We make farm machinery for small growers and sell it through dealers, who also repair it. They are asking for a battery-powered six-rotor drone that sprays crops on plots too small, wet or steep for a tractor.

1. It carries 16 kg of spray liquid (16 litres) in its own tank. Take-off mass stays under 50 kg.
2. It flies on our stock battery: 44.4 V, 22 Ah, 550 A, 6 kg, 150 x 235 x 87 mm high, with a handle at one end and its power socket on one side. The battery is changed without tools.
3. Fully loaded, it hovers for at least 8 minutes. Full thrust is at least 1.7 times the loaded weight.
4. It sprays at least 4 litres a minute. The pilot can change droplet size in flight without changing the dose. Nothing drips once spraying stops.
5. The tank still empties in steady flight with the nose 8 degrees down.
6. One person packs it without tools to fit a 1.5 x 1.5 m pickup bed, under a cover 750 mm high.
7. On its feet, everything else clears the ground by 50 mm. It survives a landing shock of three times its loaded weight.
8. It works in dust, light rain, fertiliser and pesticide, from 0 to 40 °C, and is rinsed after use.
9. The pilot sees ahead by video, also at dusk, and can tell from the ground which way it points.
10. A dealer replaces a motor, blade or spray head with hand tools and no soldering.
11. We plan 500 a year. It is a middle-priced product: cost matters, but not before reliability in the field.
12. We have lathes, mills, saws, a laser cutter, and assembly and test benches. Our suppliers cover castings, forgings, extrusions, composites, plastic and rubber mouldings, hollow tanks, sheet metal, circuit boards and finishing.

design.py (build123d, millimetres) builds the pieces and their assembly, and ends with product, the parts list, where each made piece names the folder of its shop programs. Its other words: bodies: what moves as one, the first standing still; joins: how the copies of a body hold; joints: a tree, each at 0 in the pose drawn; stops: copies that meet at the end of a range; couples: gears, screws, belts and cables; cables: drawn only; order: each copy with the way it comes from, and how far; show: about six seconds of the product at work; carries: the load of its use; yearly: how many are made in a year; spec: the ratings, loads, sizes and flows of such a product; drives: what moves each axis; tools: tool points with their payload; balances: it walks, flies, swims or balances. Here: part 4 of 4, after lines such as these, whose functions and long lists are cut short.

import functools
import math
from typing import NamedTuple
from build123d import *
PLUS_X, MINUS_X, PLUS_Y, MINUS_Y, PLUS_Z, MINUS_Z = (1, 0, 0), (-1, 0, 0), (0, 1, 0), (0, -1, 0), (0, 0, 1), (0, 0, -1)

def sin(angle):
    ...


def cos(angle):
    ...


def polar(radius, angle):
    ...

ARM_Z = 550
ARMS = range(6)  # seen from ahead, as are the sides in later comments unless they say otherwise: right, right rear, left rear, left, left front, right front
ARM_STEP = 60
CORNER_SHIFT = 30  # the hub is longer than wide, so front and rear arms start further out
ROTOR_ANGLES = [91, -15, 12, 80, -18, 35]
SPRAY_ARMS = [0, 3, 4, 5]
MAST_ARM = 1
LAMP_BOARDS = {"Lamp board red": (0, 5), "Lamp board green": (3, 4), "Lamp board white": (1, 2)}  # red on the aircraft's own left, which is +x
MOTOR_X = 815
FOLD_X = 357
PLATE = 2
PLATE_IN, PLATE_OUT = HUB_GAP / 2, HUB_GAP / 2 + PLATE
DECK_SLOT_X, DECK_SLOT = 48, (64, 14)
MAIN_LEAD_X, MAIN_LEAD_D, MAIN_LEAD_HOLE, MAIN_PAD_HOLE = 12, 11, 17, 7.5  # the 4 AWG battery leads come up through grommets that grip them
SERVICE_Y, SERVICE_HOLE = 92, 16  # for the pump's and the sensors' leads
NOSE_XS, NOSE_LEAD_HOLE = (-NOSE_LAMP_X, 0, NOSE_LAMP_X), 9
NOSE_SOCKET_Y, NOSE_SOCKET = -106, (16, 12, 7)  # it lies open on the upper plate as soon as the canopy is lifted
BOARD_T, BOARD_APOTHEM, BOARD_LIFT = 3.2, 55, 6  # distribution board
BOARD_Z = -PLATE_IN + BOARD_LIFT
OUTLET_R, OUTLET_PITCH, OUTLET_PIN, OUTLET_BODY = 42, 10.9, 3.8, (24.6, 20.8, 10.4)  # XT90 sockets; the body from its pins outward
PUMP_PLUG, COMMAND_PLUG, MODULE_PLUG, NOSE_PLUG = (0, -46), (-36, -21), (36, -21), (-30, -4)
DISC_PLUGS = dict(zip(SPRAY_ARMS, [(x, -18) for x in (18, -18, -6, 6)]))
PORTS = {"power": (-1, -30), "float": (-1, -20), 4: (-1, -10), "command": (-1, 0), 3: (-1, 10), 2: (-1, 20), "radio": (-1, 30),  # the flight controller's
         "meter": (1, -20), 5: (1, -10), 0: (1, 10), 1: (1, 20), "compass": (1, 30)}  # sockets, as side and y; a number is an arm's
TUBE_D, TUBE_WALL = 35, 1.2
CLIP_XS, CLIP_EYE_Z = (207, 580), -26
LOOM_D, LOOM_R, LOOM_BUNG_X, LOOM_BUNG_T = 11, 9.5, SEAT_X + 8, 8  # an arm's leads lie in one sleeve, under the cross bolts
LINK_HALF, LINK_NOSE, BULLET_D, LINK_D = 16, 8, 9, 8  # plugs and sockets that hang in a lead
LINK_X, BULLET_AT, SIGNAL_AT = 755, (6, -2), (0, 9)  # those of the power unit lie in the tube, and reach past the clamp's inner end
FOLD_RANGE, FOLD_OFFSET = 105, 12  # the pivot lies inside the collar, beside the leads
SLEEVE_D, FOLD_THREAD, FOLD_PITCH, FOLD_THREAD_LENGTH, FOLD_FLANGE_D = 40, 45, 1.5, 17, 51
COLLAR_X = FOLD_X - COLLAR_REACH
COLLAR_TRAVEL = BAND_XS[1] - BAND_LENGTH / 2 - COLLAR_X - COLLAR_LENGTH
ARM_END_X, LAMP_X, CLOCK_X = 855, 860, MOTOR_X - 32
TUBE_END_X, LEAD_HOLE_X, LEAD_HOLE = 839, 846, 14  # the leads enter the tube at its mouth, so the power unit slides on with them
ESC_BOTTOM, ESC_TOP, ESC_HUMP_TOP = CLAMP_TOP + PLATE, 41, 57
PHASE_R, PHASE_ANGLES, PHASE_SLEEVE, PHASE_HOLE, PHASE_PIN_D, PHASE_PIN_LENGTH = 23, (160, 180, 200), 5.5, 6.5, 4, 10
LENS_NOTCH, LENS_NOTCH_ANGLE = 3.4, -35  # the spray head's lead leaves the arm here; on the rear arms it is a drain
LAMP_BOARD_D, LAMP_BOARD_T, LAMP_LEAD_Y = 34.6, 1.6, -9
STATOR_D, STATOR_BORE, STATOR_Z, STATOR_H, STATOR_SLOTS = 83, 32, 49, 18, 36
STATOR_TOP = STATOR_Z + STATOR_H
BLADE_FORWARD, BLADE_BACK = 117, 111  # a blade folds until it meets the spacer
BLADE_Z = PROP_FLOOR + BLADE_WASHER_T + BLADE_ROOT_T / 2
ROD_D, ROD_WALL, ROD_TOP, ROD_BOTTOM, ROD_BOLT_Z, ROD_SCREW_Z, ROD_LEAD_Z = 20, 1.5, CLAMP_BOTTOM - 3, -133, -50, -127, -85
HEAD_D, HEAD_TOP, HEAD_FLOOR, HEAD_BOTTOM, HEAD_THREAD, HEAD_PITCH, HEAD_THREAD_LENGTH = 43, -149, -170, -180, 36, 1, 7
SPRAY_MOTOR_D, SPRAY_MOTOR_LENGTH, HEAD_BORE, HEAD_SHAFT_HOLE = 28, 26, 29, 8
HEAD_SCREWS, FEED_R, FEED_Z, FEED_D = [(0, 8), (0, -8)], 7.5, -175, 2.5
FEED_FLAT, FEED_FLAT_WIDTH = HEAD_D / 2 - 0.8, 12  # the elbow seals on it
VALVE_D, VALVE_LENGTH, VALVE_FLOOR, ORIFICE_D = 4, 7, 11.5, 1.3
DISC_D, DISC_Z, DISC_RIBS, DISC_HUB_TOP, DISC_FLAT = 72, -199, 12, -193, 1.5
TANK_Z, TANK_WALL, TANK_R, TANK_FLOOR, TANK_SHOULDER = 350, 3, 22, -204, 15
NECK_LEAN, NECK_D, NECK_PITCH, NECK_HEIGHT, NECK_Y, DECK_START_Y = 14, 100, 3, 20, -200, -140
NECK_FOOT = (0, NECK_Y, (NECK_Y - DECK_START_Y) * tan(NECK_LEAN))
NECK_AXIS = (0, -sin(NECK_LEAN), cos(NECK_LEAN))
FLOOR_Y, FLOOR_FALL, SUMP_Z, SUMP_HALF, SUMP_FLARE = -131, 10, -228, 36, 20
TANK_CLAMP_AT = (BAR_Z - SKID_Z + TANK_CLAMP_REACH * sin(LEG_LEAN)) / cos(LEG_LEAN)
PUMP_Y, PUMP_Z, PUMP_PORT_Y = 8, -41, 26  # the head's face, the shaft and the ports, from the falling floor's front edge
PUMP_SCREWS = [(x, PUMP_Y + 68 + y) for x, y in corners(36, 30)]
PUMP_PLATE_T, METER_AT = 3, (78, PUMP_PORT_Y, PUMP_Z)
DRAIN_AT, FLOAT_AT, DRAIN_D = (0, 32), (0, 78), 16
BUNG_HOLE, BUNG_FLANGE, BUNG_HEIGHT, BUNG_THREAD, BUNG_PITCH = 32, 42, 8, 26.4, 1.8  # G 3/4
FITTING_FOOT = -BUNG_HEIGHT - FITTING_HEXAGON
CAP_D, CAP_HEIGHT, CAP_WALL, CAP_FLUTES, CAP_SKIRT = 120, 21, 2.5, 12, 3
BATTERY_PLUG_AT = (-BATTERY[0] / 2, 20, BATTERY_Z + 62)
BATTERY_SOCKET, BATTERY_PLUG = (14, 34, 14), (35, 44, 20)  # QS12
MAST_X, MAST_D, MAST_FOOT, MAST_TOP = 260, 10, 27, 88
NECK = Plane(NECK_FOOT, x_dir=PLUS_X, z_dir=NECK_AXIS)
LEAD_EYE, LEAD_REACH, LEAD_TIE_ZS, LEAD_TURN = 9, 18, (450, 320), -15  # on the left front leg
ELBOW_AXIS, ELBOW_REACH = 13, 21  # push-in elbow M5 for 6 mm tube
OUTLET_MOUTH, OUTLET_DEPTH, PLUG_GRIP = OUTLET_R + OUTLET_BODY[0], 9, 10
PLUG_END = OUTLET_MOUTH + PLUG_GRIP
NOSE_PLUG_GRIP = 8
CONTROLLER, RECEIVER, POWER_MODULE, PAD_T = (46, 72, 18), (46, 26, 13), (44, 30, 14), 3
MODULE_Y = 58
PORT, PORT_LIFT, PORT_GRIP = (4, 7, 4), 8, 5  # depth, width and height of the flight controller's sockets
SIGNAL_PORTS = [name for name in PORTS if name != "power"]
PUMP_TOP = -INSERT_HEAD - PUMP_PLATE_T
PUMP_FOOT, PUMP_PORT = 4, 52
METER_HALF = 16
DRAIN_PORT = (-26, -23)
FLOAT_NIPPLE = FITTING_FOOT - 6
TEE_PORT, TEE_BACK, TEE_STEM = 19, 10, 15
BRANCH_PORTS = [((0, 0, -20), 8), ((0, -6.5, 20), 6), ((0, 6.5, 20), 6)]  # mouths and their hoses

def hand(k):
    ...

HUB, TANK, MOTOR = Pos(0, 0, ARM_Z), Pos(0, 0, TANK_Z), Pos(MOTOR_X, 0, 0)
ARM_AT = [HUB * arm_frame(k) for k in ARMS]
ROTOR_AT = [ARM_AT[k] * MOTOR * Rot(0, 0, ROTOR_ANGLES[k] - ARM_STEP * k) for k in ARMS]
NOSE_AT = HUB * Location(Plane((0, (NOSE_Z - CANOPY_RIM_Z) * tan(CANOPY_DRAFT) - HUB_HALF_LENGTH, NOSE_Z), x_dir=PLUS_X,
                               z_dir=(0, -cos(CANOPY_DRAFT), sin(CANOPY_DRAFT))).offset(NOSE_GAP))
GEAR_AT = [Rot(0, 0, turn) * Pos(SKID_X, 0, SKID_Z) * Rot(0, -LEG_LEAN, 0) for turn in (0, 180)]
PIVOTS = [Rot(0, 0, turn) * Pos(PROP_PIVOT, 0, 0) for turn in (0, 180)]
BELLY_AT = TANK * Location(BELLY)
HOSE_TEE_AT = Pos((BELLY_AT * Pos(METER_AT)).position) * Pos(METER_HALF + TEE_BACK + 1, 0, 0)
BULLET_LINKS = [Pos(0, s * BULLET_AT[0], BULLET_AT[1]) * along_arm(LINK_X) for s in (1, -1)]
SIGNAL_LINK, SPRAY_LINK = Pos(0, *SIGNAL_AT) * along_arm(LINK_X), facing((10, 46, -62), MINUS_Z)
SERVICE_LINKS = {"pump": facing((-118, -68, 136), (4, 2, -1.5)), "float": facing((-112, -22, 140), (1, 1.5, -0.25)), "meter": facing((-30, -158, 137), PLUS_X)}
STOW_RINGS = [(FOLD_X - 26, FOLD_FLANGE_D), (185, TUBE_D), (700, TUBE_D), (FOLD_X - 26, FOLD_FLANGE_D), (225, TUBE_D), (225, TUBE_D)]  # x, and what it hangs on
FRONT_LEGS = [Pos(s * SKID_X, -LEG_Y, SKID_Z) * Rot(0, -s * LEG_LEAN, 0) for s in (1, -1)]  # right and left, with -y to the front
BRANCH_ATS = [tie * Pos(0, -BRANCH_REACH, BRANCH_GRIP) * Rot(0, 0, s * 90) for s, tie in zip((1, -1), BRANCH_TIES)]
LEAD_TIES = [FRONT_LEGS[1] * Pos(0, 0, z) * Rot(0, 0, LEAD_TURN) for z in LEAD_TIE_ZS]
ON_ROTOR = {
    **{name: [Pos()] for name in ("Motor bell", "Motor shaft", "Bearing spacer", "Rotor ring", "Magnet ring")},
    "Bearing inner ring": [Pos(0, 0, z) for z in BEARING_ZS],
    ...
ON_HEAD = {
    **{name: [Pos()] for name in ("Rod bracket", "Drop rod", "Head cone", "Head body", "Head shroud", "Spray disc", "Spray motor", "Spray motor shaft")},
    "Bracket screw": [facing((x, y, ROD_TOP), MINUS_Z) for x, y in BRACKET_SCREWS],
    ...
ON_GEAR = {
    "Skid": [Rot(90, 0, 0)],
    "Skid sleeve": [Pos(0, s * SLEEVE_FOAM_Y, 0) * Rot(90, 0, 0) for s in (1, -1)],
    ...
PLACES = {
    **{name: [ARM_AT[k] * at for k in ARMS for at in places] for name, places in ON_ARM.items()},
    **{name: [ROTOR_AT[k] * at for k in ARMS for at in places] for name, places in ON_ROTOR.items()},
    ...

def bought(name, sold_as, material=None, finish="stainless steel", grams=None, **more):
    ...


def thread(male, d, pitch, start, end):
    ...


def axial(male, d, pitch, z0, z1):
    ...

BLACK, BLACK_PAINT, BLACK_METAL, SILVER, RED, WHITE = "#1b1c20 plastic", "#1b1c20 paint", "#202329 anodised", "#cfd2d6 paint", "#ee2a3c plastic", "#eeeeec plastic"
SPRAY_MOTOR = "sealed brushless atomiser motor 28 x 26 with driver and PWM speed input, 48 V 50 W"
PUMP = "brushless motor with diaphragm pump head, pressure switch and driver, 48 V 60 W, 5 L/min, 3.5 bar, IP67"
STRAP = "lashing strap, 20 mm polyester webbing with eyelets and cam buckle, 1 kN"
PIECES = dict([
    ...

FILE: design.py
    *[bought(f"Pump {half}", f"sealed keyed in-line connector, 4 poles, 60 V 5 A, IP67, {half}", "PA6", BLACK, 2.5) for half in ("socket", "plug")],
    bought("Nose socket", "keyed self-adhesive socket, 7 poles, 12 V 2 A", "PA6", BLACK, 1.5),
    bought("Nose plug", "keyed latching plug, 7 poles, 12 V 2 A", "PA6", BLACK, 1),
    bought("Controller plug", "JST GH keyed latching plug, 4 poles", "PA6", "white plastic", 0.2),
    bought("Module plug", "JST GH keyed latching plug, 6 poles", "PA6", "white plastic", 0.3),
    bought("Drip valve", "press-in cartridge check valve 4 x 7 with FKM seat, opens at 0.5 bar, orifice 1.3", "acetal (POM)", WHITE, 0.1),
    bought("Spray motor", SPRAY_MOTOR, "aluminium", "black paint", 55,
           threads=[thread(False, 3, 0.5, (x, y, HEAD_FLOOR), (x, y, HEAD_FLOOR + 6)) for x, y in HEAD_SCREWS]),
    bought("Spray motor shaft", SPRAY_MOTOR, "stainless steel 304", "stainless steel", 15, threads=axial(True, 4, 0.7, DISC_Z - 8, DISC_Z - 1)),
    bought("Head elbow", "nickel-plated swivel hose elbow, M5 to 6 mm hose, 10 bar", "brass", "nickel", 8, threads=axial(True, 5, 0.8, 0, -4)),
    bought("Outlet socket", "XT90PW board socket, keyed, 90 A", "PA6", "yellow plastic", 9),
    bought("Arm plug", "XT90 cable plug, keyed, 90 A", "PA6", "yellow plastic", 7),
    bought("Damping pad", "self-adhesive damping foam pad 42 x 68 x 3", "foam", "#3a3a3a rubber", 2),
    bought("Flight controller", "crop-spraying flight controller with gyroscopes, accelerometers and barometer, 5 V 4 W", "aluminium", "#4a4f58 paint", 87),
    bought("Radio receiver", "2.4 GHz air unit: 12-channel receiver and video transmitter, with built-in aerials, 5 V 4 W", "ABS", BLACK, 25),
    bought("Power module", "power module with voltage sensor, 60 V in, 5 V 3 A out", "aluminium", BLACK_METAL, 40),
    bought("Satellite receiver", "satellite receiver with compass, 54 mm puck, 5 V 0.5 W", "ABS", "white plastic", 35),
    bought("Camera", "sealed pilot's camera with composite video output, 14 mm barrel, 12 V 1 W", "aluminium", "#0c0c0e paint", 12),
    bought("Nose lamp", "sealed LED lamp, 14 mm barrel, 12 V 2 W", "aluminium", "#f2f4f0 plastic", 10),
    bought("Battery", "hard-cased lithium battery pack 12S 44.4 V 22 Ah, 25 C (550 A), with protection board and thermistor", "ABS", "#aeb4c4 plastic", 6000),
    bought("Battery plug", "QS12 anti-spark plug, keyed, 250 A, 500 A peak", "PA6", BLACK, 65),
    bought("Battery strap", STRAP, "webbing", "black rubber", 10, flexible=True),
    bought("Strap buckle", STRAP, "zinc", BLACK_PAINT, 18),
    bought("Pump", PUMP, "PA6", "#4a4c52 plastic", 300), bought("Pump rotor", PUMP, "steel", "steel", 88),
    bought("Flowmeter", "pulse flowmeter 0.2 to 6 L/min, 8 mm push-in ports, 5 V", "acetal (POM)", BLACK, 35),
    bought("Strainer", "outside-mounted tank strainer G3/4 with face seal, 50 mesh, M16 tail", "PP", "#2b58c8 plastic", 16,
           threads=axial(True, BUNG_THREAD, BUNG_PITCH, -BUNG_HEIGHT, TANK_WALL) + axial(True, DRAIN_D, 1.5, FITTING_FOOT, FITTING_FOOT - 11)),
    bought("Drain elbow", "push-in swivel elbow, M16 female with face seal, 12 mm tube", "acetal (POM)", BLACK, 18, threads=axial(False, DRAIN_D, 1.5, 0, -15)),
    bought("Float switch", "outside-mounted reed float switch G3/4 with face seal, 50 V 0.5 A", "PP", "white plastic", 14,
           threads=axial(True, BUNG_THREAD, BUNG_PITCH, -BUNG_HEIGHT, TANK_WALL)),
    bought("Hose tee", "push-in tee with plug-in stem, 8 mm tube, 10 bar", "acetal (POM)", "#1d2f6b plastic", 12),
    bought("Hose branch", "push-in Y piece, 8 mm to twice 6 mm tube, 10 bar", "acetal (POM)", "#1d2f6b plastic", 11),
])


def every(*names):
    return [f"{name}-{n + 1}" for name in names for n in range(len(PLACES[name]))]


def of(k, *names):
    """The copies of these pieces that belong to arm k, or to side k of the landing gear."""
    found = []
    for name in names:
        owners = SPRAY_ARMS if name in ON_HEAD else (0, 1) if name in ON_GEAR else ARMS[k % 2::2] if name == f"Blade {hand(k)}" else LAMP_BOARDS.get(name, ARMS)
        count = len(PLACES[name]) // len(owners)
        if k in owners:
            found += every(name)[owners.index(k) * count:][:count]
    return found


def one(k, name):
    return of(k, name)[0]


def point(frame, *at):
    return [round(v, 3) for v in (frame * Pos(*at)).position]


def heading(frame, way):
    return [round(v, 6) for v in (frame * Pos(*way)).position - frame.position]


def parked(k, turns=0):
    """The rotor stands across its arm, and the collar is off the fold."""
    return {f"rotor {k + 1}": 360 * turns + (90 + ARM_STEP * k - ROTOR_ANGLES[k]) % 360, f"collar {k + 1}.turn": COLLAR_OPEN}


def stowed(k):
    """Both blades lie along the arm."""
    return {f"blade {k + 1}a": 90, f"blade {k + 1}b": -90}


COLLAR_OPEN = COLLAR_TRAVEL / FOLD_PITCH * 360
FOLDING = ["Outer tube", "Outer socket", "Motor clamp", "Clamp screw", "Clocking screw", "Controller lid", "Lid screw", "Motor screw", "Controller housing",
           "Speed controller", "Motor base", "Stator", "Phase pin", "Bearing outer ring", "Bearing spring", "Arm lens", *LAMP_BOARDS, "Lens screw", "Fold bush",
           "Bullet socket", "Bullet plug", "Signal socket", "Signal plug"]
AT_BOTH_ENDS = ["Hose clip", "Clamp band", "Band screw", "Cross bolt", "Cross bolt nut"]
FRONT_LEG_COPIES = [of(0, "Leg")[1], of(1, "Leg")[0]]
SPINNING = ["Spray motor shaft", "Spray disc", "Disc nut"]
bodies, joints, stops, couples, drives, joins = {"frame": ["Lower plate-1"]}, [], [], [], [], []
for k in ARMS:
    arm, n, following, blades = ARM_AT[k], k + 1, (k + 1) % len(ARMS), of(k, f"Blade {hand(k)}")
    bodies[f"arm {n}"] = of(k, *FOLDING, *[name for name in ON_HEAD if name not in SPINNING]) + [of(k, name)[1] for name in AT_BOTH_ENDS]
    ring_x, ring_on = STOW_RINGS[k]
    bodies[f"arm {n}"] += of(k, "Stow ring") * (ring_x > FOLD_X)
    joins.append([*of(k, "Stow ring", "Inner socket" if ring_on > TUBE_D else "Outer tube" if ring_x > FOLD_X else "Inner tube"), "rests"])
    bodies[f"collar {n}"], bodies[f"rotor {n}"] = of(k, "Lock collar"), of(k, *ON_ROTOR)
    joints += [
        {"name": f"fold {n}", "type": "hinge", "on": "frame", "moves": f"arm {n}", "at": point(arm, FOLD_X, FOLD_OFFSET, 0), "axis": PLUS_Z,
         "range": [0, FOLD_RANGE],
         "after": {**parked(k), **parked(following), **stowed(k), **stowed(following), f"fold {following + 1}": 45},
         "holds_by": of(k, "Fold pin", "Fold bush")},
        {"name": f"collar {n}", "type": "turn-slide", "on": f"arm {n}", "moves": f"collar {n}", "at": point(arm, COLLAR_X, 0, 0), "axis": heading(arm, PLUS_X),
         "range": {"slide": [0, COLLAR_TRAVEL], "turn": [0, COLLAR_OPEN]}, "holds_by": of(k, "Fold seal", "Lock collar")},
        {"name": f"rotor {n}", "type": "hinge", "on": f"arm {n}", "moves": f"rotor {n}", "at": point(arm, MOTOR_X, 0, STATOR_Z), "axis": PLUS_Z}]
    stops += [{"joint": f"fold {n}", "at": at, "between": of(k, "Outer socket", "Inner socket")} for at in (0, FOLD_RANGE)]
    stops += [{"joint": f"collar {n}.slide", "at": at, "between": [one(k, "Lock collar"), stop]}
              for at, stop in ((0, one(k, "Outer socket")), (COLLAR_TRAVEL, of(k, "Clamp band")[1]))]
    # the collar leaves the inner socket's thread after 15 mm and slides the rest of its way
    couples.append({"follows": f"collar {n}.slide", "drive": f"collar {n}.turn", "ratio": FOLD_PITCH / 360, "between": of(k, "Lock collar", "Inner socket")})
    drives.append({"joint": f"rotor {n}", "by": of(k, "Stator", "Magnet ring"), "rated": 3.4, "peak": 5.7, "speed": 26400})
    for blade, pivot, letter, washer in zip(blades, PIVOTS, "ab", of(k, "Blade washer")):
        bodies[f"blade {n}{letter}"] = [blade]
        joints.append({"name": f"blade {n}{letter}", "type": "hinge", "on": f"rotor {n}", "moves": f"blade {n}{letter}",
                       "at": point(ROTOR_AT[k] * pivot, 0, 0, BLADE_Z), "axis": PLUS_Z,
                       "range": [-BLADE_BACK, BLADE_FORWARD] if hand(k) == "anticlockwise" else [-BLADE_FORWARD, BLADE_BACK], "holds_by": [washer, blade]})
    if k in SPRAY_ARMS:
        bodies[f"disc {n}"] = of(k, *SPINNING)
        joints.append({"name": f"disc {n}", "type": "hinge", "on": f"arm {n}", "moves": f"disc {n}", "at": point(arm, MOTOR_X, 0, HEAD_FLOOR), "axis": PLUS_Z})
        drives.append({"joint": f"disc {n}", "by": of(k, "Spray motor", "Spray motor shaft"), "rated": 0.04, "peak": 0.08, "speed": 72000})
        joins += [[*of(k, "Rod grommet", "Drop rod"), "snap"], [*of(k, "Drip valve", "Head body"), "press"]]
    joins += [[*of(k, a, b), how] for a, b, how in (
        ("Fold pin", "Inner socket", "press"), ("Arm seat", "Inner tube", "clamp"), ("Root boot", "Inner tube", "press"),
        ("Motor clamp", "Outer tube", "clamp"), ("Stator", "Motor base", "glue"),
        ("Motor shaft", "Motor bell", "press"), ("Rotor ring", "Motor bell", "press"), ("Magnet ring", "Rotor ring", "glue"),
        ("Speed controller", "Controller housing", "glue"),
        ("Arm plug", "Outlet socket", "press"), ("Fold bush", "Outer socket", "press"), ("Loom bung", "Inner tube", "press"))]
    joins += [[pin, one(k, "Lower blade plate"), "press"] for pin in of(k, "Blade pin")] + [[pin, one(k, "Motor base"), "glue"] for pin in of(k, "Phase pin")]
    joins += [[band, socket, "clamp"] for band, socket in zip(of(k, "Clamp band"), of(k, "Inner socket", "Outer socket"))]
    joins += [[clip, pipe, "clamp"] for clip, pipe in zip(of(k, "Hose clip"), of(k, "Inner tube", "Outer tube"))]
    joins.append([of(k, "Bearing outer ring")[0], one(k, "Motor base"), "press"])
    joins.append([*of(k, *LAMP_BOARDS, "Arm lens"), "glue"])
bodies["pump rotor"], bodies["cap"] = ["Pump rotor-1"], ["Tank cap-1", "Cap gasket-1", "Vent valve-1"]
joints += [{"name": "pump", "type": "hinge", "on": "frame", "moves": "pump rotor", "at": point(BELLY_AT, 0, PUMP_Y + 80, PUMP_Z),
            "axis": heading(BELLY_AT, PLUS_Y)},
           {"name": "cap", "type": "screw", "on": "frame", "moves": "cap", "at": point(TANK, *NECK_FOOT), "axis": NECK_AXIS, "pitch": NECK_PITCH,
            "range": [0, CAP_HEIGHT / NECK_PITCH * 360], "comes_out": True}]
drives.append({"joint": "pump", "by": ["Pump-1", "Pump rotor-1"], "rated": 0.19, "peak": 0.4, "speed": 18000})
for side in (0, 1):
    joins += [[sleeve, one(side, "Skid"), "press"] for sleeve in of(side, "Skid sleeve")] + [[clamp, leg, "clamp"] for clamp,
            leg in zip(of(side, "Tank clamp"), of(side, "Leg"))]
joins += [[socket, "Distribution board-1", "solder"] for socket in every("Outlet socket")] + [[boss, "Tank-1", "weld"] for boss in every("Tank insert", "Tank bung")]
joins += [[plug, socket, "press"] for use in ("Bullet", "Signal", "Spray", "Service", "Pump", "Nose")
          for plug, socket in zip(every(f"{use} plug"), every(f"{use} socket"))]
joins += [[plug, "Flight controller-1", "press"] for plug in every("Controller plug", "Module plug")]
joins += [["Nose socket-1", "Upper plate-1", "glue"], ["Cap gasket-1", "Tank cap-1", "snap"]]
joins += [[standoff, "Lower plate-1", "press"] for standoff in every("Board standoff")] + [[grommet, "Lower plate-1", "snap"]
        for grommet in every("Main lead grommet", "Service grommet")]
joins += [[guard, "Deck-1", "snap"] for guard in every("Edge guard")] + [["Vent valve-1", "Tank cap-1", "snap"], ["Hose tee-1", "Flowmeter-1", "press"]]
joins += [[tie, piece, "tie"] for tie, branch, leg in zip(every("Branch tie"), every("Hose branch"), FRONT_LEG_COPIES) for piece in (leg, branch)]
joins += [[tie, FRONT_LEG_COPIES[1], "tie"] for tie in every("Lead tie")]
joins += [[module, "Deck-1", "glue"] for module in every("Damping pad", "Radio receiver", "Power module")]
joins += [["Flight controller-1", "Damping pad-1", "glue"], ["Canopy seal-1", "Lower shell-1", "glue"], ["Mast clamp-1", one(MAST_ARM, "Inner tube"), "clamp"],
          ["Battery plug-1", "Battery-1", "press"], ["Tank neck-1", "Tank-1", "weld"]]


# Order of assembly
def put(pieces, way=None, travel=40, frame=Pos()):
    pieces = [pieces] if isinstance(pieces, str) else pieces
    return {"put": pieces, **({"from": heading(frame, way), "travel": travel} if way else {})}


def group(name, *steps):
    return {"group": name, "steps": list(steps)}


def arm_steps(k):
    def fit(pieces, way, travel=40):
        return put(pieces, way, travel, ARM_AT[k])

    def fold_end(end):
        """The band is drawn up, and the cross bolt goes through band, socket and tube."""
        return [fit(of(k, "Cross bolt")[end], PLUS_Y, 55), fit(of(k, "Cross bolt nut")[end], MINUS_Y, 10), fit(of(k, "Band screw")[end], MINUS_Y, 15)]

    n, outer, inner = k + 1, of(k, "Bearing outer ring"), of(k, "Bearing inner ring")
    steps = [
        group(f"bell {n}", put(of(k, "Motor bell")), fit(of(k, "Motor shaft"), PLUS_Z, 45), fit(of(k, "Rotor ring"), MINUS_Z),
              fit(of(k, "Magnet ring"), MINUS_Z)),
        group(f"motor {n}", put(of(k, "Motor base")), fit([outer[0], inner[0]], MINUS_Z, 15), fit(of(k, "Bearing spacer"), PLUS_Z, 20),
              fit(of(k, "Bearing spring"), PLUS_Z, 10), fit([outer[1], inner[1]], PLUS_Z, 10), fit(of(k, "Stator"), PLUS_Z, 25),
              fit(of(k, "Phase pin"), PLUS_Z, 45), fit(f"@bell {n}", PLUS_Z, 30),
              fit(of(k, "Shaft washer"), MINUS_Z, 10), fit(of(k, "Shaft screw"), MINUS_Z, 20)),
        group(f"lamp {n}", put(of(k, "Arm lens")), fit(of(k, *LAMP_BOARDS), MINUS_X, 10)),
        group(f"power unit {n}", put(of(k, "Controller housing")), fit(of(k, "Speed controller"), MINUS_Z, 30), fit(of(k, "Controller lid"), MINUS_Z, 10),
              fit(of(k, "Lid screw"), MINUS_Z, 12),
              fit(of(k, "Motor clamp"), MINUS_Z, 10), fit(f"@motor {n}", PLUS_Z, 20), fit(of(k, "Motor screw"), MINUS_Z, 85))]
    if k in SPRAY_ARMS:
        steps.append(group(
            f"spray head {n}", put(of(k, "Head body")), fit(of(k, "Spray motor", "Spray motor shaft"), PLUS_Z, 70), fit(of(k, "Head shroud"), MINUS_Z),
            fit(of(k, "Head screw"), MINUS_Z),
            fit(of(k, "Spray disc"), MINUS_Z, 20), fit(of(k, "Disc nut"), MINUS_Z, 10), fit(of(k, "Drip valve"), MINUS_X, 15), fit(of(k, "Head elbow"), MINUS_X, 10),
            fit(of(k, "Head cone"), PLUS_Z, 15), fit(of(k, "Drop rod"), PLUS_Z, 15),
            fit(of(k, "Rod screw"), PLUS_X, 10), fit(of(k, "Rod grommet"), PLUS_Y, 10)))
    mast = [fit("Mast clamp-1", PLUS_X, 100), fit("Mast clamp screw-1", MINUS_Y, 15), fit("Mast-1", PLUS_Z, 10), fit("Mast screw-1", PLUS_Y, 12),
            fit("Satellite receiver-1", PLUS_Z, 10), put("Mast screw-2", PLUS_Y, 12)] if k == MAST_ARM else []
    head = [fit(of(k, "Rod bracket"), MINUS_Z, 10), fit(of(k, "Bracket screw"), MINUS_Z), fit(f"@spray head {n}", MINUS_Z, 30),
            fit(of(k, "Rod bolt"), MINUS_Y, 50), fit(of(k, "Rod nut"), PLUS_Y, 10), fit(of(k, "Spray socket"), PLUS_Y, 10),
            fit(of(k, "Spray plug"), MINUS_Z, 10)] if k in SPRAY_ARMS else []
    minus_socket, plus_socket, minus_plug, plus_plug = of(k, "Bullet socket", "Bullet plug")
    # the loom's spare length lets its sockets be drawn out of the tube's mouth, plugged, and pushed back before the power unit follows
    return steps + [group(
        f"arm set {n}", put(of(k, "Inner tube")), fit(of(k, "Hose clip")[0], MINUS_X, 130), fit(of(k, "Root boot"), MINUS_X, 60),
        fit(of(k, "Arm seat"), MINUS_X, 45), fit(of(k, "Limit screw"), PLUS_Z, 15), *mast,
        fit(of(k, "Clamp band")[0], PLUS_X), fit(of(k, "Inner socket"), PLUS_X, 45), *fold_end(0), fit(of(k, "Fold seal"), PLUS_X, 30),
        group(f"knuckle {n}", put(of(k, "Outer socket")), fit(of(k, "Fold bush"), MINUS_Z, 35)), fit(f"@knuckle {n}", PLUS_X, 15), fit(of(k, "Fold pin"), PLUS_Z),
        fit(of(k, "Lock collar"), PLUS_X, 115), fit(of(k, "Clamp band")[1], PLUS_X, 30), fit(of(k, "Outer tube"), PLUS_X, 70), *fold_end(1),
        fit(of(k, "Hose clip")[1], PLUS_X, 290), {"put": of(k, "Stow ring"), "in_place": "threaded"}, fit(of(k, "Loom bung"), MINUS_X, 20),
        fit([minus_plug, plus_socket, one(k, "Signal socket")], PLUS_X, 110), fit([minus_socket, plus_plug, one(k, "Signal plug")], PLUS_X, 100),
        fit(f"@power unit {n}", PLUS_X, 110), fit(of(k, "Clocking screw"), PLUS_Y, 10), fit(of(k, "Clamp screw"), MINUS_Y, 20), fit(f"@lamp {n}", PLUS_X, 15),
        fit(of(k, "Lens screw"), PLUS_X, 20), *head)]


def gear_steps(side):
    def fit(pieces, way, travel=40):
        return put(pieces, way, travel, GEAR_AT[side])

    tees, sleeves, bolts, nuts = (of(side, name) for name in ("Skid tee", "Skid sleeve", "Leg bolt", "Leg nut"))
    return [
        group(f"leg frame {side + 1}", put(of(side, "Skid")), fit(tees[0], PLUS_Y, 220), fit(tees[1], MINUS_Y, 220), fit(sleeves[0], PLUS_Y, 175),
              fit(sleeves[1], MINUS_Y, 175),
              fit(of(side, "Leg"), PLUS_Z), fit(bolts[:4], PLUS_X, 45), fit(nuts[:4], MINUS_X, 15), fit(of(side, "Tank clamp"), PLUS_Z, 270)),
        fit(f"@leg frame {side + 1}", MINUS_Z, 45), fit(bolts[4], PLUS_Y, 45), fit(bolts[5], MINUS_Y, 45), fit(nuts[4], MINUS_Y, 15),
        fit(nuts[5], PLUS_Y, 15)]


def propeller_steps(k):
    washers = of(k, "Blade washer")
    stack = [of(k, "Blade spacer"), washers[:2], of(k, f"Blade {hand(k)}"), washers[2:],
             *[of(k, name) for name in ("Blade spring", "Upper blade plate", "Pin washer", "Blade bolt")]]
    return [group(f"propeller {k + 1}", put(of(k, "Lower blade plate")), put(of(k, "Blade pin"), MINUS_Z, 25), *[put(pieces, PLUS_Z, 25) for pieces in stack]),
            put(f"@propeller {k + 1}", PLUS_Z, 10), put(of(k, "Propeller screw"), PLUS_Z, 30)]


inserts, bar_screws, canopy_screws, post_screws = every("Tank insert"), every("Bar screw"), every("Canopy screw"), every("Post screw")
order = [
    put("Lower plate-1"), put(every("Board standoff"), MINUS_Z, 10), put(every("Main lead grommet", "Service grommet"), PLUS_Z, 10),
    put(every("Hub post"), PLUS_Z, 10), put(post_screws[:8], MINUS_Z, 10),
    group("power board", put("Distribution board-1"), put(every("Outlet socket"), PLUS_Z, 10)), put("@power board", PLUS_Z, 10),
    put(every("Board screw"), PLUS_Z, 10),

    *[step for k in ARMS for step in (*arm_steps(k), put(f"@arm set {k + 1}", PLUS_Z, 50), put(of(k, "Seat screw")[2:], MINUS_Z, 12),
                                      put(of(k, "Arm plug"), PLUS_X, OUTLET_DEPTH + 1, ARM_AT[k]))],
    group("tray", put("Lower shell-1"), put("Canopy seal-1", PLUS_Z, 10)), put("@tray", MINUS_Z, 60), put(every("Shell screw"), PLUS_Z, 12),
    put(every("Leg block"), PLUS_Z, 50), put("Upper plate-1", PLUS_Z, 20),
    put([s for k in ARMS for s in of(k, "Seat screw")[:2]] + post_screws[8:], PLUS_Z, 12), put(every("Seat pinch screw"), PLUS_Z),
    put(every("Leg socket"), MINUS_Z, 25), put(every("Socket screw"), PLUS_Z, 60), *gear_steps(0), *gear_steps(1),
    group("tank set", put("Tank-1"), put("Tank neck-1", NECK_AXIS, 10), put(inserts[:-len(PUMP_SCREWS)], PLUS_Z, 20),
          put(inserts[-len(PUMP_SCREWS):], MINUS_Z, 20, BELLY_AT), put(every("Tank bung"), MINUS_Z, 10), put(every("Strainer", "Float switch"), MINUS_Z, 45),
          put("Drain elbow-1", MINUS_Z, 20), put("Pump plate-1", MINUS_Z, 10, BELLY_AT), put(every("Pump", "Pump rotor"), MINUS_Z, 10, BELLY_AT),
          put(every("Pump screw"), MINUS_Z, 25, BELLY_AT), put("Flowmeter-1", PLUS_X, 20, BELLY_AT), put(every("Meter screw"), MINUS_Z, 10, BELLY_AT),
          put("Hose tee-1", PLUS_X, 20), put(every("Tank bar"), PLUS_Z, 10), put(every("Tank screw"), PLUS_Z, 30),
          put("Battery plate-1", PLUS_Z, 20), put(every("Bed screw"), PLUS_Z, 20),
          group("lid", put("Tank cap-1"), put("Cap gasket-1", MINUS_Z, 20, Location(NECK)), put("Vent valve-1", NECK_AXIS, 15)), put("@lid", NECK_AXIS, 25)),
    put("@tank set", MINUS_Z, 200), put(bar_screws[:2], PLUS_Y, 25), put(bar_screws[2:], MINUS_Y, 25), put(every("Hose branch"), MINUS_Y),
    {"put": every("Branch tie", "Lead tie"), "in_place": "tied"}, put(every("Pump socket", "Service socket"), MINUS_Z, 10),
    *[put(plug, PLUS_Z, 10, at) for name in ("Pump plug", "Service plug") for plug, at in zip(every(name), PLACES[name])],
    put("Deck-1", PLUS_Z, 10), put(every("Deck screw"), PLUS_Z, 12), put(every("Edge guard"), PLUS_Z, 10),
    put(every("Damping pad", "Radio receiver", "Power module"), PLUS_Z, 10), put("Flight controller-1", PLUS_Z, 10),
    *[put([plug for plug, name in zip(every("Controller plug"), SIGNAL_PORTS) if PORTS[name][0] == side], (side, 0, 0), 8) for side in (1, -1)],
    put("Module plug-1", MINUS_X, 8), put("Nose socket-1", PLUS_Z, 10), put("Nose plug-1", MINUS_Y, 8),
    group("cover", put("Canopy-1"), put("Nose gasket-1", PLUS_Z, 10, NOSE_AT), put(every("Camera", "Nose lamp"), PLUS_Z, 10, NOSE_AT),
          put("Nose housing-1", PLUS_Z, 35, NOSE_AT), put(every("Nose screw"), MINUS_Z, 15, NOSE_AT)),
    put("@cover", PLUS_Z, 90), put(canopy_screws[::3], PLUS_X, 12), put(canopy_screws[1:3], MINUS_X, 12),
    *[step for k in ARMS for step in propeller_steps(k)],
    {"put": ["Battery-1"], "path": [[0, 0, 8], [0, 330, 0]]},  # it is changed from the rear
    # the strap's two halves stay screwed to the tank, and only the buckle is opened for a change
    put(every("Battery strap", "Strap buckle"), PLUS_Z, 60), put(every("Strap screw"), PLUS_Z, 20), put("Battery plug-1", MINUS_X, 150)]


def run(d, finish, *legs):
    """A lead or hose. Each leg is (body, frame, points); a point of six numbers also gives its direction."""
    spots = [(body, Vector(point(frame, *p[:3])), Vector(heading(frame, p[3:])) if len(p) > 3 else None) for body, frame, points in legs for p in points]
    through = []
    for i, (body, at, way) in enumerate(spots):
        chords = [(b[1] - a[1]) for a, b in zip(spots, spots[1:])][max(i - 1, 0):i + 1]
        way = way or sum((c.normalized() / c.length for c in chords), Vector())
        through.append([body, [round(v, 2) for v in at], [round(v, 4) for v in way.normalized()]])
    return {"d": d, "finish": finish, "through": through}


def from_port(name):
    """Out of one of the flight controller's plugs, and down through the deck's slot."""
    side, y = PORTS[name]
    slot = (side * DECK_SLOT_X, 0.85 * y)
    return [(side * (CONTROLLER[0] / 2 + PORT_GRIP), y, PORT_Z, side, 0, 0), (side * 36, 0.95 * y, PORT_Z), (*slot, DECK_Z - 1, *MINUS_Z), (*slot, PLATE_IN, *MINUS_Z)]


def coil(seat, turn):
    """Past the loom's sleeve, a lead's spare length lies wound in the outer tube: it pays out as the arm folds, or as its socket is drawn out of the mouth."""
    start, lane = COIL_END_X - COIL_PITCH * turn / 360, Vector(LOOM_LANE) + Vector(polar(LOOM_CORE_R, LOOM_ANGLE + seat))
    return [(x, lane.X, lane.Y, *PLUS_X) for x in (LOOM_END_X, start - COIL_LEAD_IN)] + [
        (start + COIL_PITCH * a / 360, *polar(COIL_R, LOOM_ANGLE + a), COIL_PITCH, *polar(2 * math.pi * COIL_R, LOOM_ANGLE + a + 90))
        for a in range(60, turn - 30, 45)]


# Supply rails and what hangs on them:
# 44.4 V, 22 Ah, 550 A, from the battery through its QS12 plug (250 A, 500 A peak; the hard stop) and two 4 AWG leads to the distribution board:
#   110 A in a loaded hover, 355 A at full throttle, and 440 A for seconds with all six motors at their peak torque; the board is laid out for the last.
#   The pack's own board is the main protection: no fuse lies in the way to the rotors yet. Each outlet must still get one that only a short opens.
#   Six speed controllers, each 58 A at full throttle and 72 A peak, on an XT90 outlet, two 12 AWG leads in the arm's loom and a pair of bullets.
#   Each feeds its stator on three phase pins, and senses position from them. At 120 KV a rotor reaches 4,400 rpm and 132 N under load: twice its share of 40 kg.
#   Four spray motors, 1.1 A each, with their own drivers: a three-core lead each (supply, ground, speed), in the loom, from a fused outlet of the board.
#   The pump, 1.4 A, with its own driver: a three-core lead from a second fused outlet. The power module, 0.3 A: a two-core lead from a third.
# 12 V, 1 A, from the converter on the distribution board to the nose socket: the camera and the two nose lamps.
#   The camera's lead has a third core for its video, which a coaxial lead takes on from the nose socket to the air unit's video transmitter.
# 5 V, 3 A, from the power module: flight controller, and from it the air unit, the satellite receiver, the flowmeter and the float switch, a lead each.
#   One signal lead runs from the flight controller to each speed controller, and one to the board with the commands for the pump and for the discs' speed;
#   disarming by radio stops all of them.
# 5 V, 0.3 A, from each speed controller: the lamp board at that arm's end, on a two-core lead.
# A loom is a braided, silicone-coated glass sleeve, which runs unbroken from the bung past both cross bolts and through the fold.
# A bead of silicone seals and grips the leads in each grommet; it isn't drawn
LEAD, RED_LEAD, GREY_LEAD, HOSE, WORLD = "black rubber", "#b3201c rubber", "#d8d8d8 rubber", "#e6e6dc plastic", Pos()
BOARD_TOP, DECK_Z = BOARD_Z + BOARD_T, PLATE_OUT + PLATE
PLUG_Z, PORT_Z = BOARD_TOP + OUTLET_BODY[2] / 2, DECK_Z + PAD_T + PORT_LIFT
LOOM_ANGLE, LOOM_CORE_R, LOOM_END_X = -120, 2.9, 470
LOOM_LANE = polar(LOOM_R, LOOM_ANGLE)
COIL_R, COIL_PITCH, COIL_LEAD_IN, COIL_END_X = 12.5, 54, 28, 706
POWER_COILS, SIGNAL_COIL, SPRAY_COIL = [(0, 1200), (-90, 1020)], (90, 1290), (180, 1110)  # a lead's angle in the sleeve, and how far it is wound
SOCKET_TAIL, PLUG_TAIL = [(0, 0, -LINK_HALF, *PLUS_Z)], [(0, 0, LINK_HALF, *PLUS_Z)]  # where leads meet a connector that hangs in them
cables = []
for k in ARMS:
    arm, outer, shift = ARM_AT[k], f"arm {k + 1}", CORNER_SHIFT if k % 3 else 0
    cables.append(run(LOOM_D, LEAD,
                      ("frame", arm, [(x, 0, -LOOM_R, *PLUS_X) for x in (LOOM_BUNG_X, LOOM_BUNG_X + LOOM_BUNG_T)] + [(x, *LOOM_LANE, *PLUS_X) for x in (250, FOLD_X - 38)]),
                      (outer, arm, [(x, *LOOM_LANE, *PLUS_X) for x in (FOLD_X + 38, LOOM_END_X)])))
    for s, finish, link, wound in zip((1, -1), (LEAD, RED_LEAD), BULLET_LINKS, POWER_COILS):  # minus lies on the side of the XT90's cut corners
        cables += [
            run(4, finish, ("frame", arm, [(PLUG_END - shift, s * OUTLET_PITCH / 2, PLUG_Z, *PLUS_X), (LOOM_BUNG_X, s * 2.1, -LOOM_R - 1, *PLUS_X)])),
            run(4, finish, (outer, arm, coil(*wound)), (outer, arm * link, SOCKET_TAIL)),
            run(4, finish, (outer, arm * link, PLUG_TAIL),
                (outer, arm, [(MOTOR_X, s * BULLET_AT[0], BULLET_AT[1], *PLUS_X), (LEAD_HOLE_X - 4, s * 3.2, 5, 1, 0, 1.3),
                              (LEAD_HOLE_X, s * 2.6, 17, *PLUS_Z), (LEAD_HOLE_X, s * 2.6, ESC_BOTTOM, *PLUS_Z)]))]
    cables += [
        run(3, GREY_LEAD, ("frame", HUB, from_port(k)), ("frame", arm, [(70 - shift / 2, 2, 4.5), (LOOM_BUNG_X, 1.6, 2.4 - LOOM_R, *PLUS_X)])),
        run(3, GREY_LEAD, (outer, arm, coil(*SIGNAL_COIL)), (outer, arm * SIGNAL_LINK, SOCKET_TAIL)),
        run(3, GREY_LEAD, (outer, arm * SIGNAL_LINK, PLUG_TAIL),
            (outer, arm, [(LEAD_HOLE_X - 14, *SIGNAL_AT, *PLUS_X), (LEAD_HOLE_X - 3.8, 0, 19, *PLUS_Z), (LEAD_HOLE_X - 3.8, 0, ESC_BOTTOM, *PLUS_Z)]))]
    cables += [run(4, "copper", (outer, arm * MOTOR * Rot(0, 0, a), [(PHASE_R, 0, STATOR_Z + 3, *PLUS_Z), (PHASE_R, 0, STATOR_TOP - 5.5, *PLUS_Z),
                                                                     (PHASE_R + 6, 0, STATOR_TOP + 4.5, cos(30), 0, sin(30))])) for a in PHASE_ANGLES]
    cables.append(run(2.5, LEAD, (outer, arm, [(LAMP_X - 10, 0, ESC_BOTTOM, *MINUS_Z), (LAMP_X - 10, 0, LAMP_LEAD_Y + 10, *MINUS_Z),
                                               (LAMP_X, 0, LAMP_LEAD_Y, *PLUS_X)])))
    if k in SPRAY_ARMS:
        notch, link = arm * Rot(LENS_NOTCH_ANGLE, 0, 0), arm * MOTOR * SPRAY_LINK
        cables += [
            run(2.8, LEAD, ("frame", HUB, [(*DISC_PLUGS[k], BOARD_TOP, *PLUS_Z), (*DISC_PLUGS[k], -5, *PLUS_Z)]),
                ("frame", arm, [(56 - shift, -5, 4), (74 - shift / 2, -3, 0.5), (LOOM_BUNG_X, -1.6, 2.4 - LOOM_R, *PLUS_X)])),
            run(2.8, LEAD, (outer, arm, [*coil(*SPRAY_COIL), *[(x, 0, -11, *PLUS_X) for x in (LINK_X - LINK_HALF, MOTOR_X - 10)], (832, 4, -7)]),
                (outer, notch, [(ARM_END_X - 8, 6.5, 0, *PLUS_X), (ARM_END_X + LENS_NOTCH / 2, 16, 0, *PLUS_Y), (ARM_END_X + LENS_NOTCH / 2, 21, 0, *PLUS_Y)]),
                (outer, arm * MOTOR, [(29, 37, -25)]), (outer, link, SOCKET_TAIL)),
            run(2.8, LEAD, (outer, link, PLUG_TAIL),
                (outer, arm * MOTOR, [(5, 35, -89, -0.4, -1, 0), (0, 13, ROD_LEAD_Z, *MINUS_Y), (0, 9.5, ROD_LEAD_Z, *MINUS_Y), (0, 0, ROD_LEAD_Z - 10, *MINUS_Z),
                                      (0, 0, HEAD_FLOOR + SPRAY_MOTOR_LENGTH, *MINUS_Z)]))]

# Battery, pump, sensors and the hub's own leads
MAIN_BEND_R = 35
px, py, pz = point(TANK * Pos(-BATTERY_PLUG[0], 0, 0), *BATTERY_PLUG_AT)
for s, slant, finish in ((1, -25, RED_LEAD), (-1, -8, LEAD)):
    loop = [(px - MAIN_BEND_R * sin(a), py + 9 * s, pz + MAIN_BEND_R * (1 - cos(a)), -cos(a), 0, sin(a)) for a in range(0, 181, 45)]
    rise = [(MAIN_BEND_R * (sin(a) - 1), 0, pz + MAIN_BEND_R * (3 - cos(a)), cos(a), 0, sin(a)) for a in (0, 45, 90)]
    cables.append(run(MAIN_LEAD_D, finish, ("frame", WORLD, loop),
                      ("frame", Pos(s * MAIN_LEAD_X, 0, 0) * Rot(0, 0, slant), [*rise, (0, 0, ARM_Z + BOARD_Z, *PLUS_Z)])))


def down_the_leg(u, v, lane, name):
    """Out through the front grommet, and down the left front leg through its ties to a socket under the tank."""
    hub = [(u, v - SERVICE_Y, -PLATE_IN + 4, *MINUS_Z), (u, v - SERVICE_Y, -36, *MINUS_Z), (u - 20, v - SERVICE_Y - lane, -56, *MINUS_X),
           (-95, -SERVICE_Y - lane, -60)]
    tied = [("frame", tie, [(u, v - LEAD_REACH, 0, *MINUS_Z)]) for tie in LEAD_TIES]
    return (("frame", HUB, hub), *tied, ("frame", LEAD_TIES[-1], [(u, v - LEAD_REACH - 6, -60)]),
            ("frame", WORLD, [(-204, -102 - lane, 195), (-170, -94 - 2 * lane, 152 - lane / 2)]), ("frame", SERVICE_LINKS[name], SOCKET_TAIL))


def nose_lead(x, pole):
    """A turn of lead behind the nose lets the canopy be lifted clear of its plug; then it rises past the upper plate's edge."""
    loop = [(0.8 * x + 2 * n, 14 * sin(90 * n) - 126, 14 * cos(90 * n) + 3, 0, cos(90 * n), -sin(90 * n)) for n in range(3)]
    level = PLATE_OUT + NOSE_SOCKET[2] / 2
    return run(2.5, LEAD, ("frame", NOSE_AT, [(x, 0, 0, *MINUS_Z), (x, 0, -8, *MINUS_Z)]),
               ("frame", HUB, [*loop, (0.6 * x + 6, -147, 10, *PLUS_Z), (0.6 * x + 6, -147, 20, *PLUS_Z), (0.4 * x + 3, -135, 31),
                               (pole, NOSE_SOCKET_Y - NOSE_PLUG_GRIP, level, *PLUS_Y)]))


def to_module(name, module_y, width):
    """From a plug of the flight controller round into the side of a module on the deck."""
    side, y = PORTS[name]
    return run(3, LEAD, ("frame", HUB, [(side * (CONTROLLER[0] / 2 + PORT_GRIP), y, PORT_Z, side, 0, 0),
                                        (side * 42, (y + module_y) / 2, PORT_Z - 2, 0, module_y, 0), (side * width / 2, module_y, DECK_Z + 7, -side, 0, 0)]))


NOSE_BACK = (NOSE_SOCKET_Y + NOSE_SOCKET[1], PLATE_OUT + NOSE_SOCKET[2] / 2, *PLUS_Y)
cables += [
    run(4, LEAD, ("frame", HUB, [(*PUMP_PLUG, BOARD_TOP, *PLUS_Z), (*PUMP_PLUG, -6, *PLUS_Z), (0, -68, 14, *MINUS_Y)]), *down_the_leg(0, 2.4, -4, "pump")),
    run(4, LEAD, ("frame", SERVICE_LINKS["pump"], PLUG_TAIL), ("frame", BELLY_AT, [(-25, PUMP_Y + 90, PUMP_Z, *PLUS_X)])),
    run(3, LEAD, ("frame", HUB, [*from_port("float"), (-36, -42, 9), (-8, -78, 4)]), *down_the_leg(-2.2, -1.6, 1, "float")),
    run(3, LEAD, ("frame", SERVICE_LINKS["float"], PLUG_TAIL), ("frame", WORLD, [(-62, 52, 112), (-14, FLOAT_AT[1] - 2, 87, *PLUS_X)]),
        ("frame", TANK, [(*FLOAT_AT, SUMP_Z + FLOAT_NIPPLE, *PLUS_Z)])),
    run(3, LEAD, ("frame", HUB, [*from_port("meter"), (36, -42, 9), (8, -78, 4)]), *down_the_leg(2.2, -1.6, 6, "meter")),
    run(3, LEAD, ("frame", SERVICE_LINKS["meter"], PLUG_TAIL),
        ("frame", BELLY_AT, [(55, -16, -13), (METER_AT[0], METER_AT[1] - 11, PUMP_TOP - 10, *PLUS_Y)])),
    run(3, LEAD, ("frame", HUB, [*from_port("compass"), (34, 49, 9), (12, 76, 6), (0, SERVICE_Y, -16, *MINUS_Z), (0, SERVICE_Y, -36, *MINUS_Z),
                                 (8, SERVICE_Y + 18, -54)]),
        ("frame", ARM_AT[MAST_ARM], [(122, 42, -52), (150, 48, -32), (178, 46, 8), (MAST_X - 45, 14, 48), (MAST_X - 14, 0, MAST_TOP, 0.5, 0, 1)])),
    to_module("radio", MODULE_Y, RECEIVER[0]), to_module("power", -MODULE_Y, POWER_MODULE[0]),
    run(3, RED_LEAD, ("frame", HUB, [(POWER_MODULE[0] / 2, -MODULE_Y, DECK_Z + 7, *PLUS_X), (42, -50, DECK_Z + 9), (48, -37, DECK_Z + 10, *PLUS_Y),
                                     (49, -26, DECK_Z - 1, *MINUS_Z), (49, -24, 8), (*MODULE_PLUG, BOARD_TOP, *MINUS_Z)])),
    run(2.5, LEAD, ("frame", HUB, [*from_port("command"), (-41, -8, 6), (*COMMAND_PLUG, BOARD_TOP, *MINUS_Z)])),
    *[nose_lead(x, pole) for x, pole in zip(NOSE_XS, (-4, 0, 4))],
    run(2.5, RED_LEAD, ("frame", HUB, [(-4, *NOSE_BACK), (-26, -76, DECK_Z + 4), (-50, -56, DECK_Z + 5), (-50, -35, DECK_Z + 9, *PLUS_Y),
                                       (-50, -26, DECK_Z - 1, *MINUS_Z), (-53, -21, 6), (-44, -2, 2), (*NOSE_PLUG, BOARD_TOP, *MINUS_Z)])),
    run(2.5, LEAD, ("frame", HUB, [(4, *NOSE_BACK), (28, -77, DECK_Z + 4), (61, -45, DECK_Z + 3, *PLUS_Y), (61, 35, DECK_Z + 3, *PLUS_Y),
                                   (RECEIVER[0] / 2, MODULE_Y, DECK_Z + 7, *MINUS_X)]))]

# Hoses: tank, pump, flowmeter, tee, a branch at each front leg, and the four heads
dx, dy, dz = point(TANK, DRAIN_AT[0] + DRAIN_PORT[0], DRAIN_AT[1], SUMP_Z + FITTING_FOOT + DRAIN_PORT[1])
cables += [
    run(12, HOSE, ("frame", WORLD, [(dx + 10, dy, dz, *MINUS_X), (-70, dy, dz, *MINUS_X), (-148, -40, 93, *MINUS_Y)]),
        ("frame", BELLY_AT, [(-80, PUMP_PORT_Y, PUMP_Z, *PLUS_X), (10 - PUMP_PORT, PUMP_PORT_Y, PUMP_Z, *PLUS_X)])),
    run(8, HOSE, ("frame", BELLY_AT, [(PUMP_PORT - 10, PUMP_PORT_Y, PUMP_Z, *PLUS_X), (METER_AT[0] - METER_HALF + 8, *METER_AT[1:], *PLUS_X)])),
    run(8, HOSE, ("frame", HOSE_TEE_AT, [(TEE_PORT - 8, 0, 0, *PLUS_X), (TEE_PORT + 4, 0, 0, *PLUS_X)]),
        ("frame", BRANCH_ATS[0], [(0, 0, -26, *PLUS_Z), (0, 0, -12, *PLUS_Z)])),
    run(8, HOSE, ("frame", HOSE_TEE_AT, [(0, TEE_PORT - 8, 0, *PLUS_Y), (0, 40, 0, *PLUS_Y)]),
        ("frame", WORLD, [(45, 2, 104, *MINUS_X), (-40, 2, 106, *MINUS_X), (-180, -44, 120)]), ("frame", BRANCH_ATS[1], [(0, 0, -26, *PLUS_Z), (0, 0, -12, *PLUS_Z)]))]
for k in SPRAY_ARMS:
    s, front = (1 if k in (0, 5) else -1), k > 3
    port, head_x = BRANCH_PORTS[1 if front else 2][0], MOTOR_X - FEED_FLAT - ELBOW_AXIS
    start = ("frame", BRANCH_ATS[s < 0], [(*port[:2], 12, *PLUS_Z), (*port[:2], 24, *PLUS_Z)])
    if front:
        rise = [("frame", WORLD, [(s * 176, -112, 330), (s * 160, -178, 445)]), ("frame", ARM_AT[k], [(FOLD_X - 50, 0, -52)])]
    else:
        rise = [("frame", FRONT_LEGS[s < 0], [(-s * 19, -18, TANK_CLAMP_AT - 15)]), ("frame", WORLD, [(s * 154, -98, 420), (s * 154, -30, 500)]),
                ("frame", ARM_AT[k], [(CLIP_XS[0], 0, CLIP_EYE_Z, *PLUS_X), (FOLD_X - 45, 0, -38)])]
    cables.append(run(6, HOSE, start, *rise, (f"arm {k + 1}", ARM_AT[k],
                                              [(FOLD_X + 95, 0, -40), (CLIP_XS[1], 0, CLIP_EYE_Z, *PLUS_X), (715, 0, -62),
                                               (head_x, 0, FEED_Z + ELBOW_REACH + 10, *MINUS_Z), (head_x, 0, FEED_Z + ELBOW_REACH - 8, *MINUS_Z)])))

spin = {f"rotor {k + 1}": (1 if hand(k) == "anticlockwise" else -1) for k in ARMS}
product = {
    "name": "Six-rotor crop sprayer",
    "yearly": 500,
    "pieces": PIECES,
    "bodies": bodies,
    "joins": joins,
    "joints": joints,
    "stops": stops,
    "couples": couples,
    "drives": drives,
    "tools": [{"on": "Tank-1", "at": [0, -20, TANK_Z + TANK_FLOOR / 2], "payload_kg": 16}],
    "balances": True,  # it flies
    "cables": cables,
    "order": order,
    "show": [
        {"move": {name: 360 * way for name, way in spin.items()}, "seconds": 1},
        {"move": {**{name: 2880 * way for name, way in spin.items()}, **{f"disc {k + 1}": 5400 for k in SPRAY_ARMS}, "pump": 3600}, "seconds": 3,
         "steady": True},
        {"move": {name: value for k in ARMS for name, value in parked(k, 9 * spin[f"rotor {k + 1}"]).items()}, "seconds": 1},
        {"move": {name: value for k in ARMS for name, value in stowed(k).items()}, "seconds": 0.7},
        {"move": {f"fold {k + 1}": 95 for k in ARMS}, "seconds": 1.3}],
    "carries": [{"on": ["Tank-1"], "newtons": 160}],
    "spec": {
        "grams": 23000,
        "volts": 44.4,
        "loads": [{"on": "Motor base-1", "newtons": 150, "way": PLUS_Z},  # the power unit's rating; its propeller gives 132 N at 4,400 rpm, for 4.4 N m
                  {"in": "Tank-1", "bar": 0.02}, {"in": "Pump-1", "bar": 3.5}],  # the tank breathes both ways through the valve in its cap
        "flows": [{"of": "water", "bar": 0.02, "in": point(TANK * Location(NECK), 0, 0, 10), "out": [dx + 3, dy, dz], "bore": 8},
                  {"of": "water", "bar": 3.5, "in": point(ARM_AT[0] * MOTOR, -FEED_FLAT - ELBOW_AXIS, 0, FEED_Z + ELBOW_REACH - 3),
                   "out": point(ARM_AT[0] * MOTOR, -FEED_R, 0, HEAD_BOTTOM - 1), "bore": ORIFICE_D - 0.1}]},
}
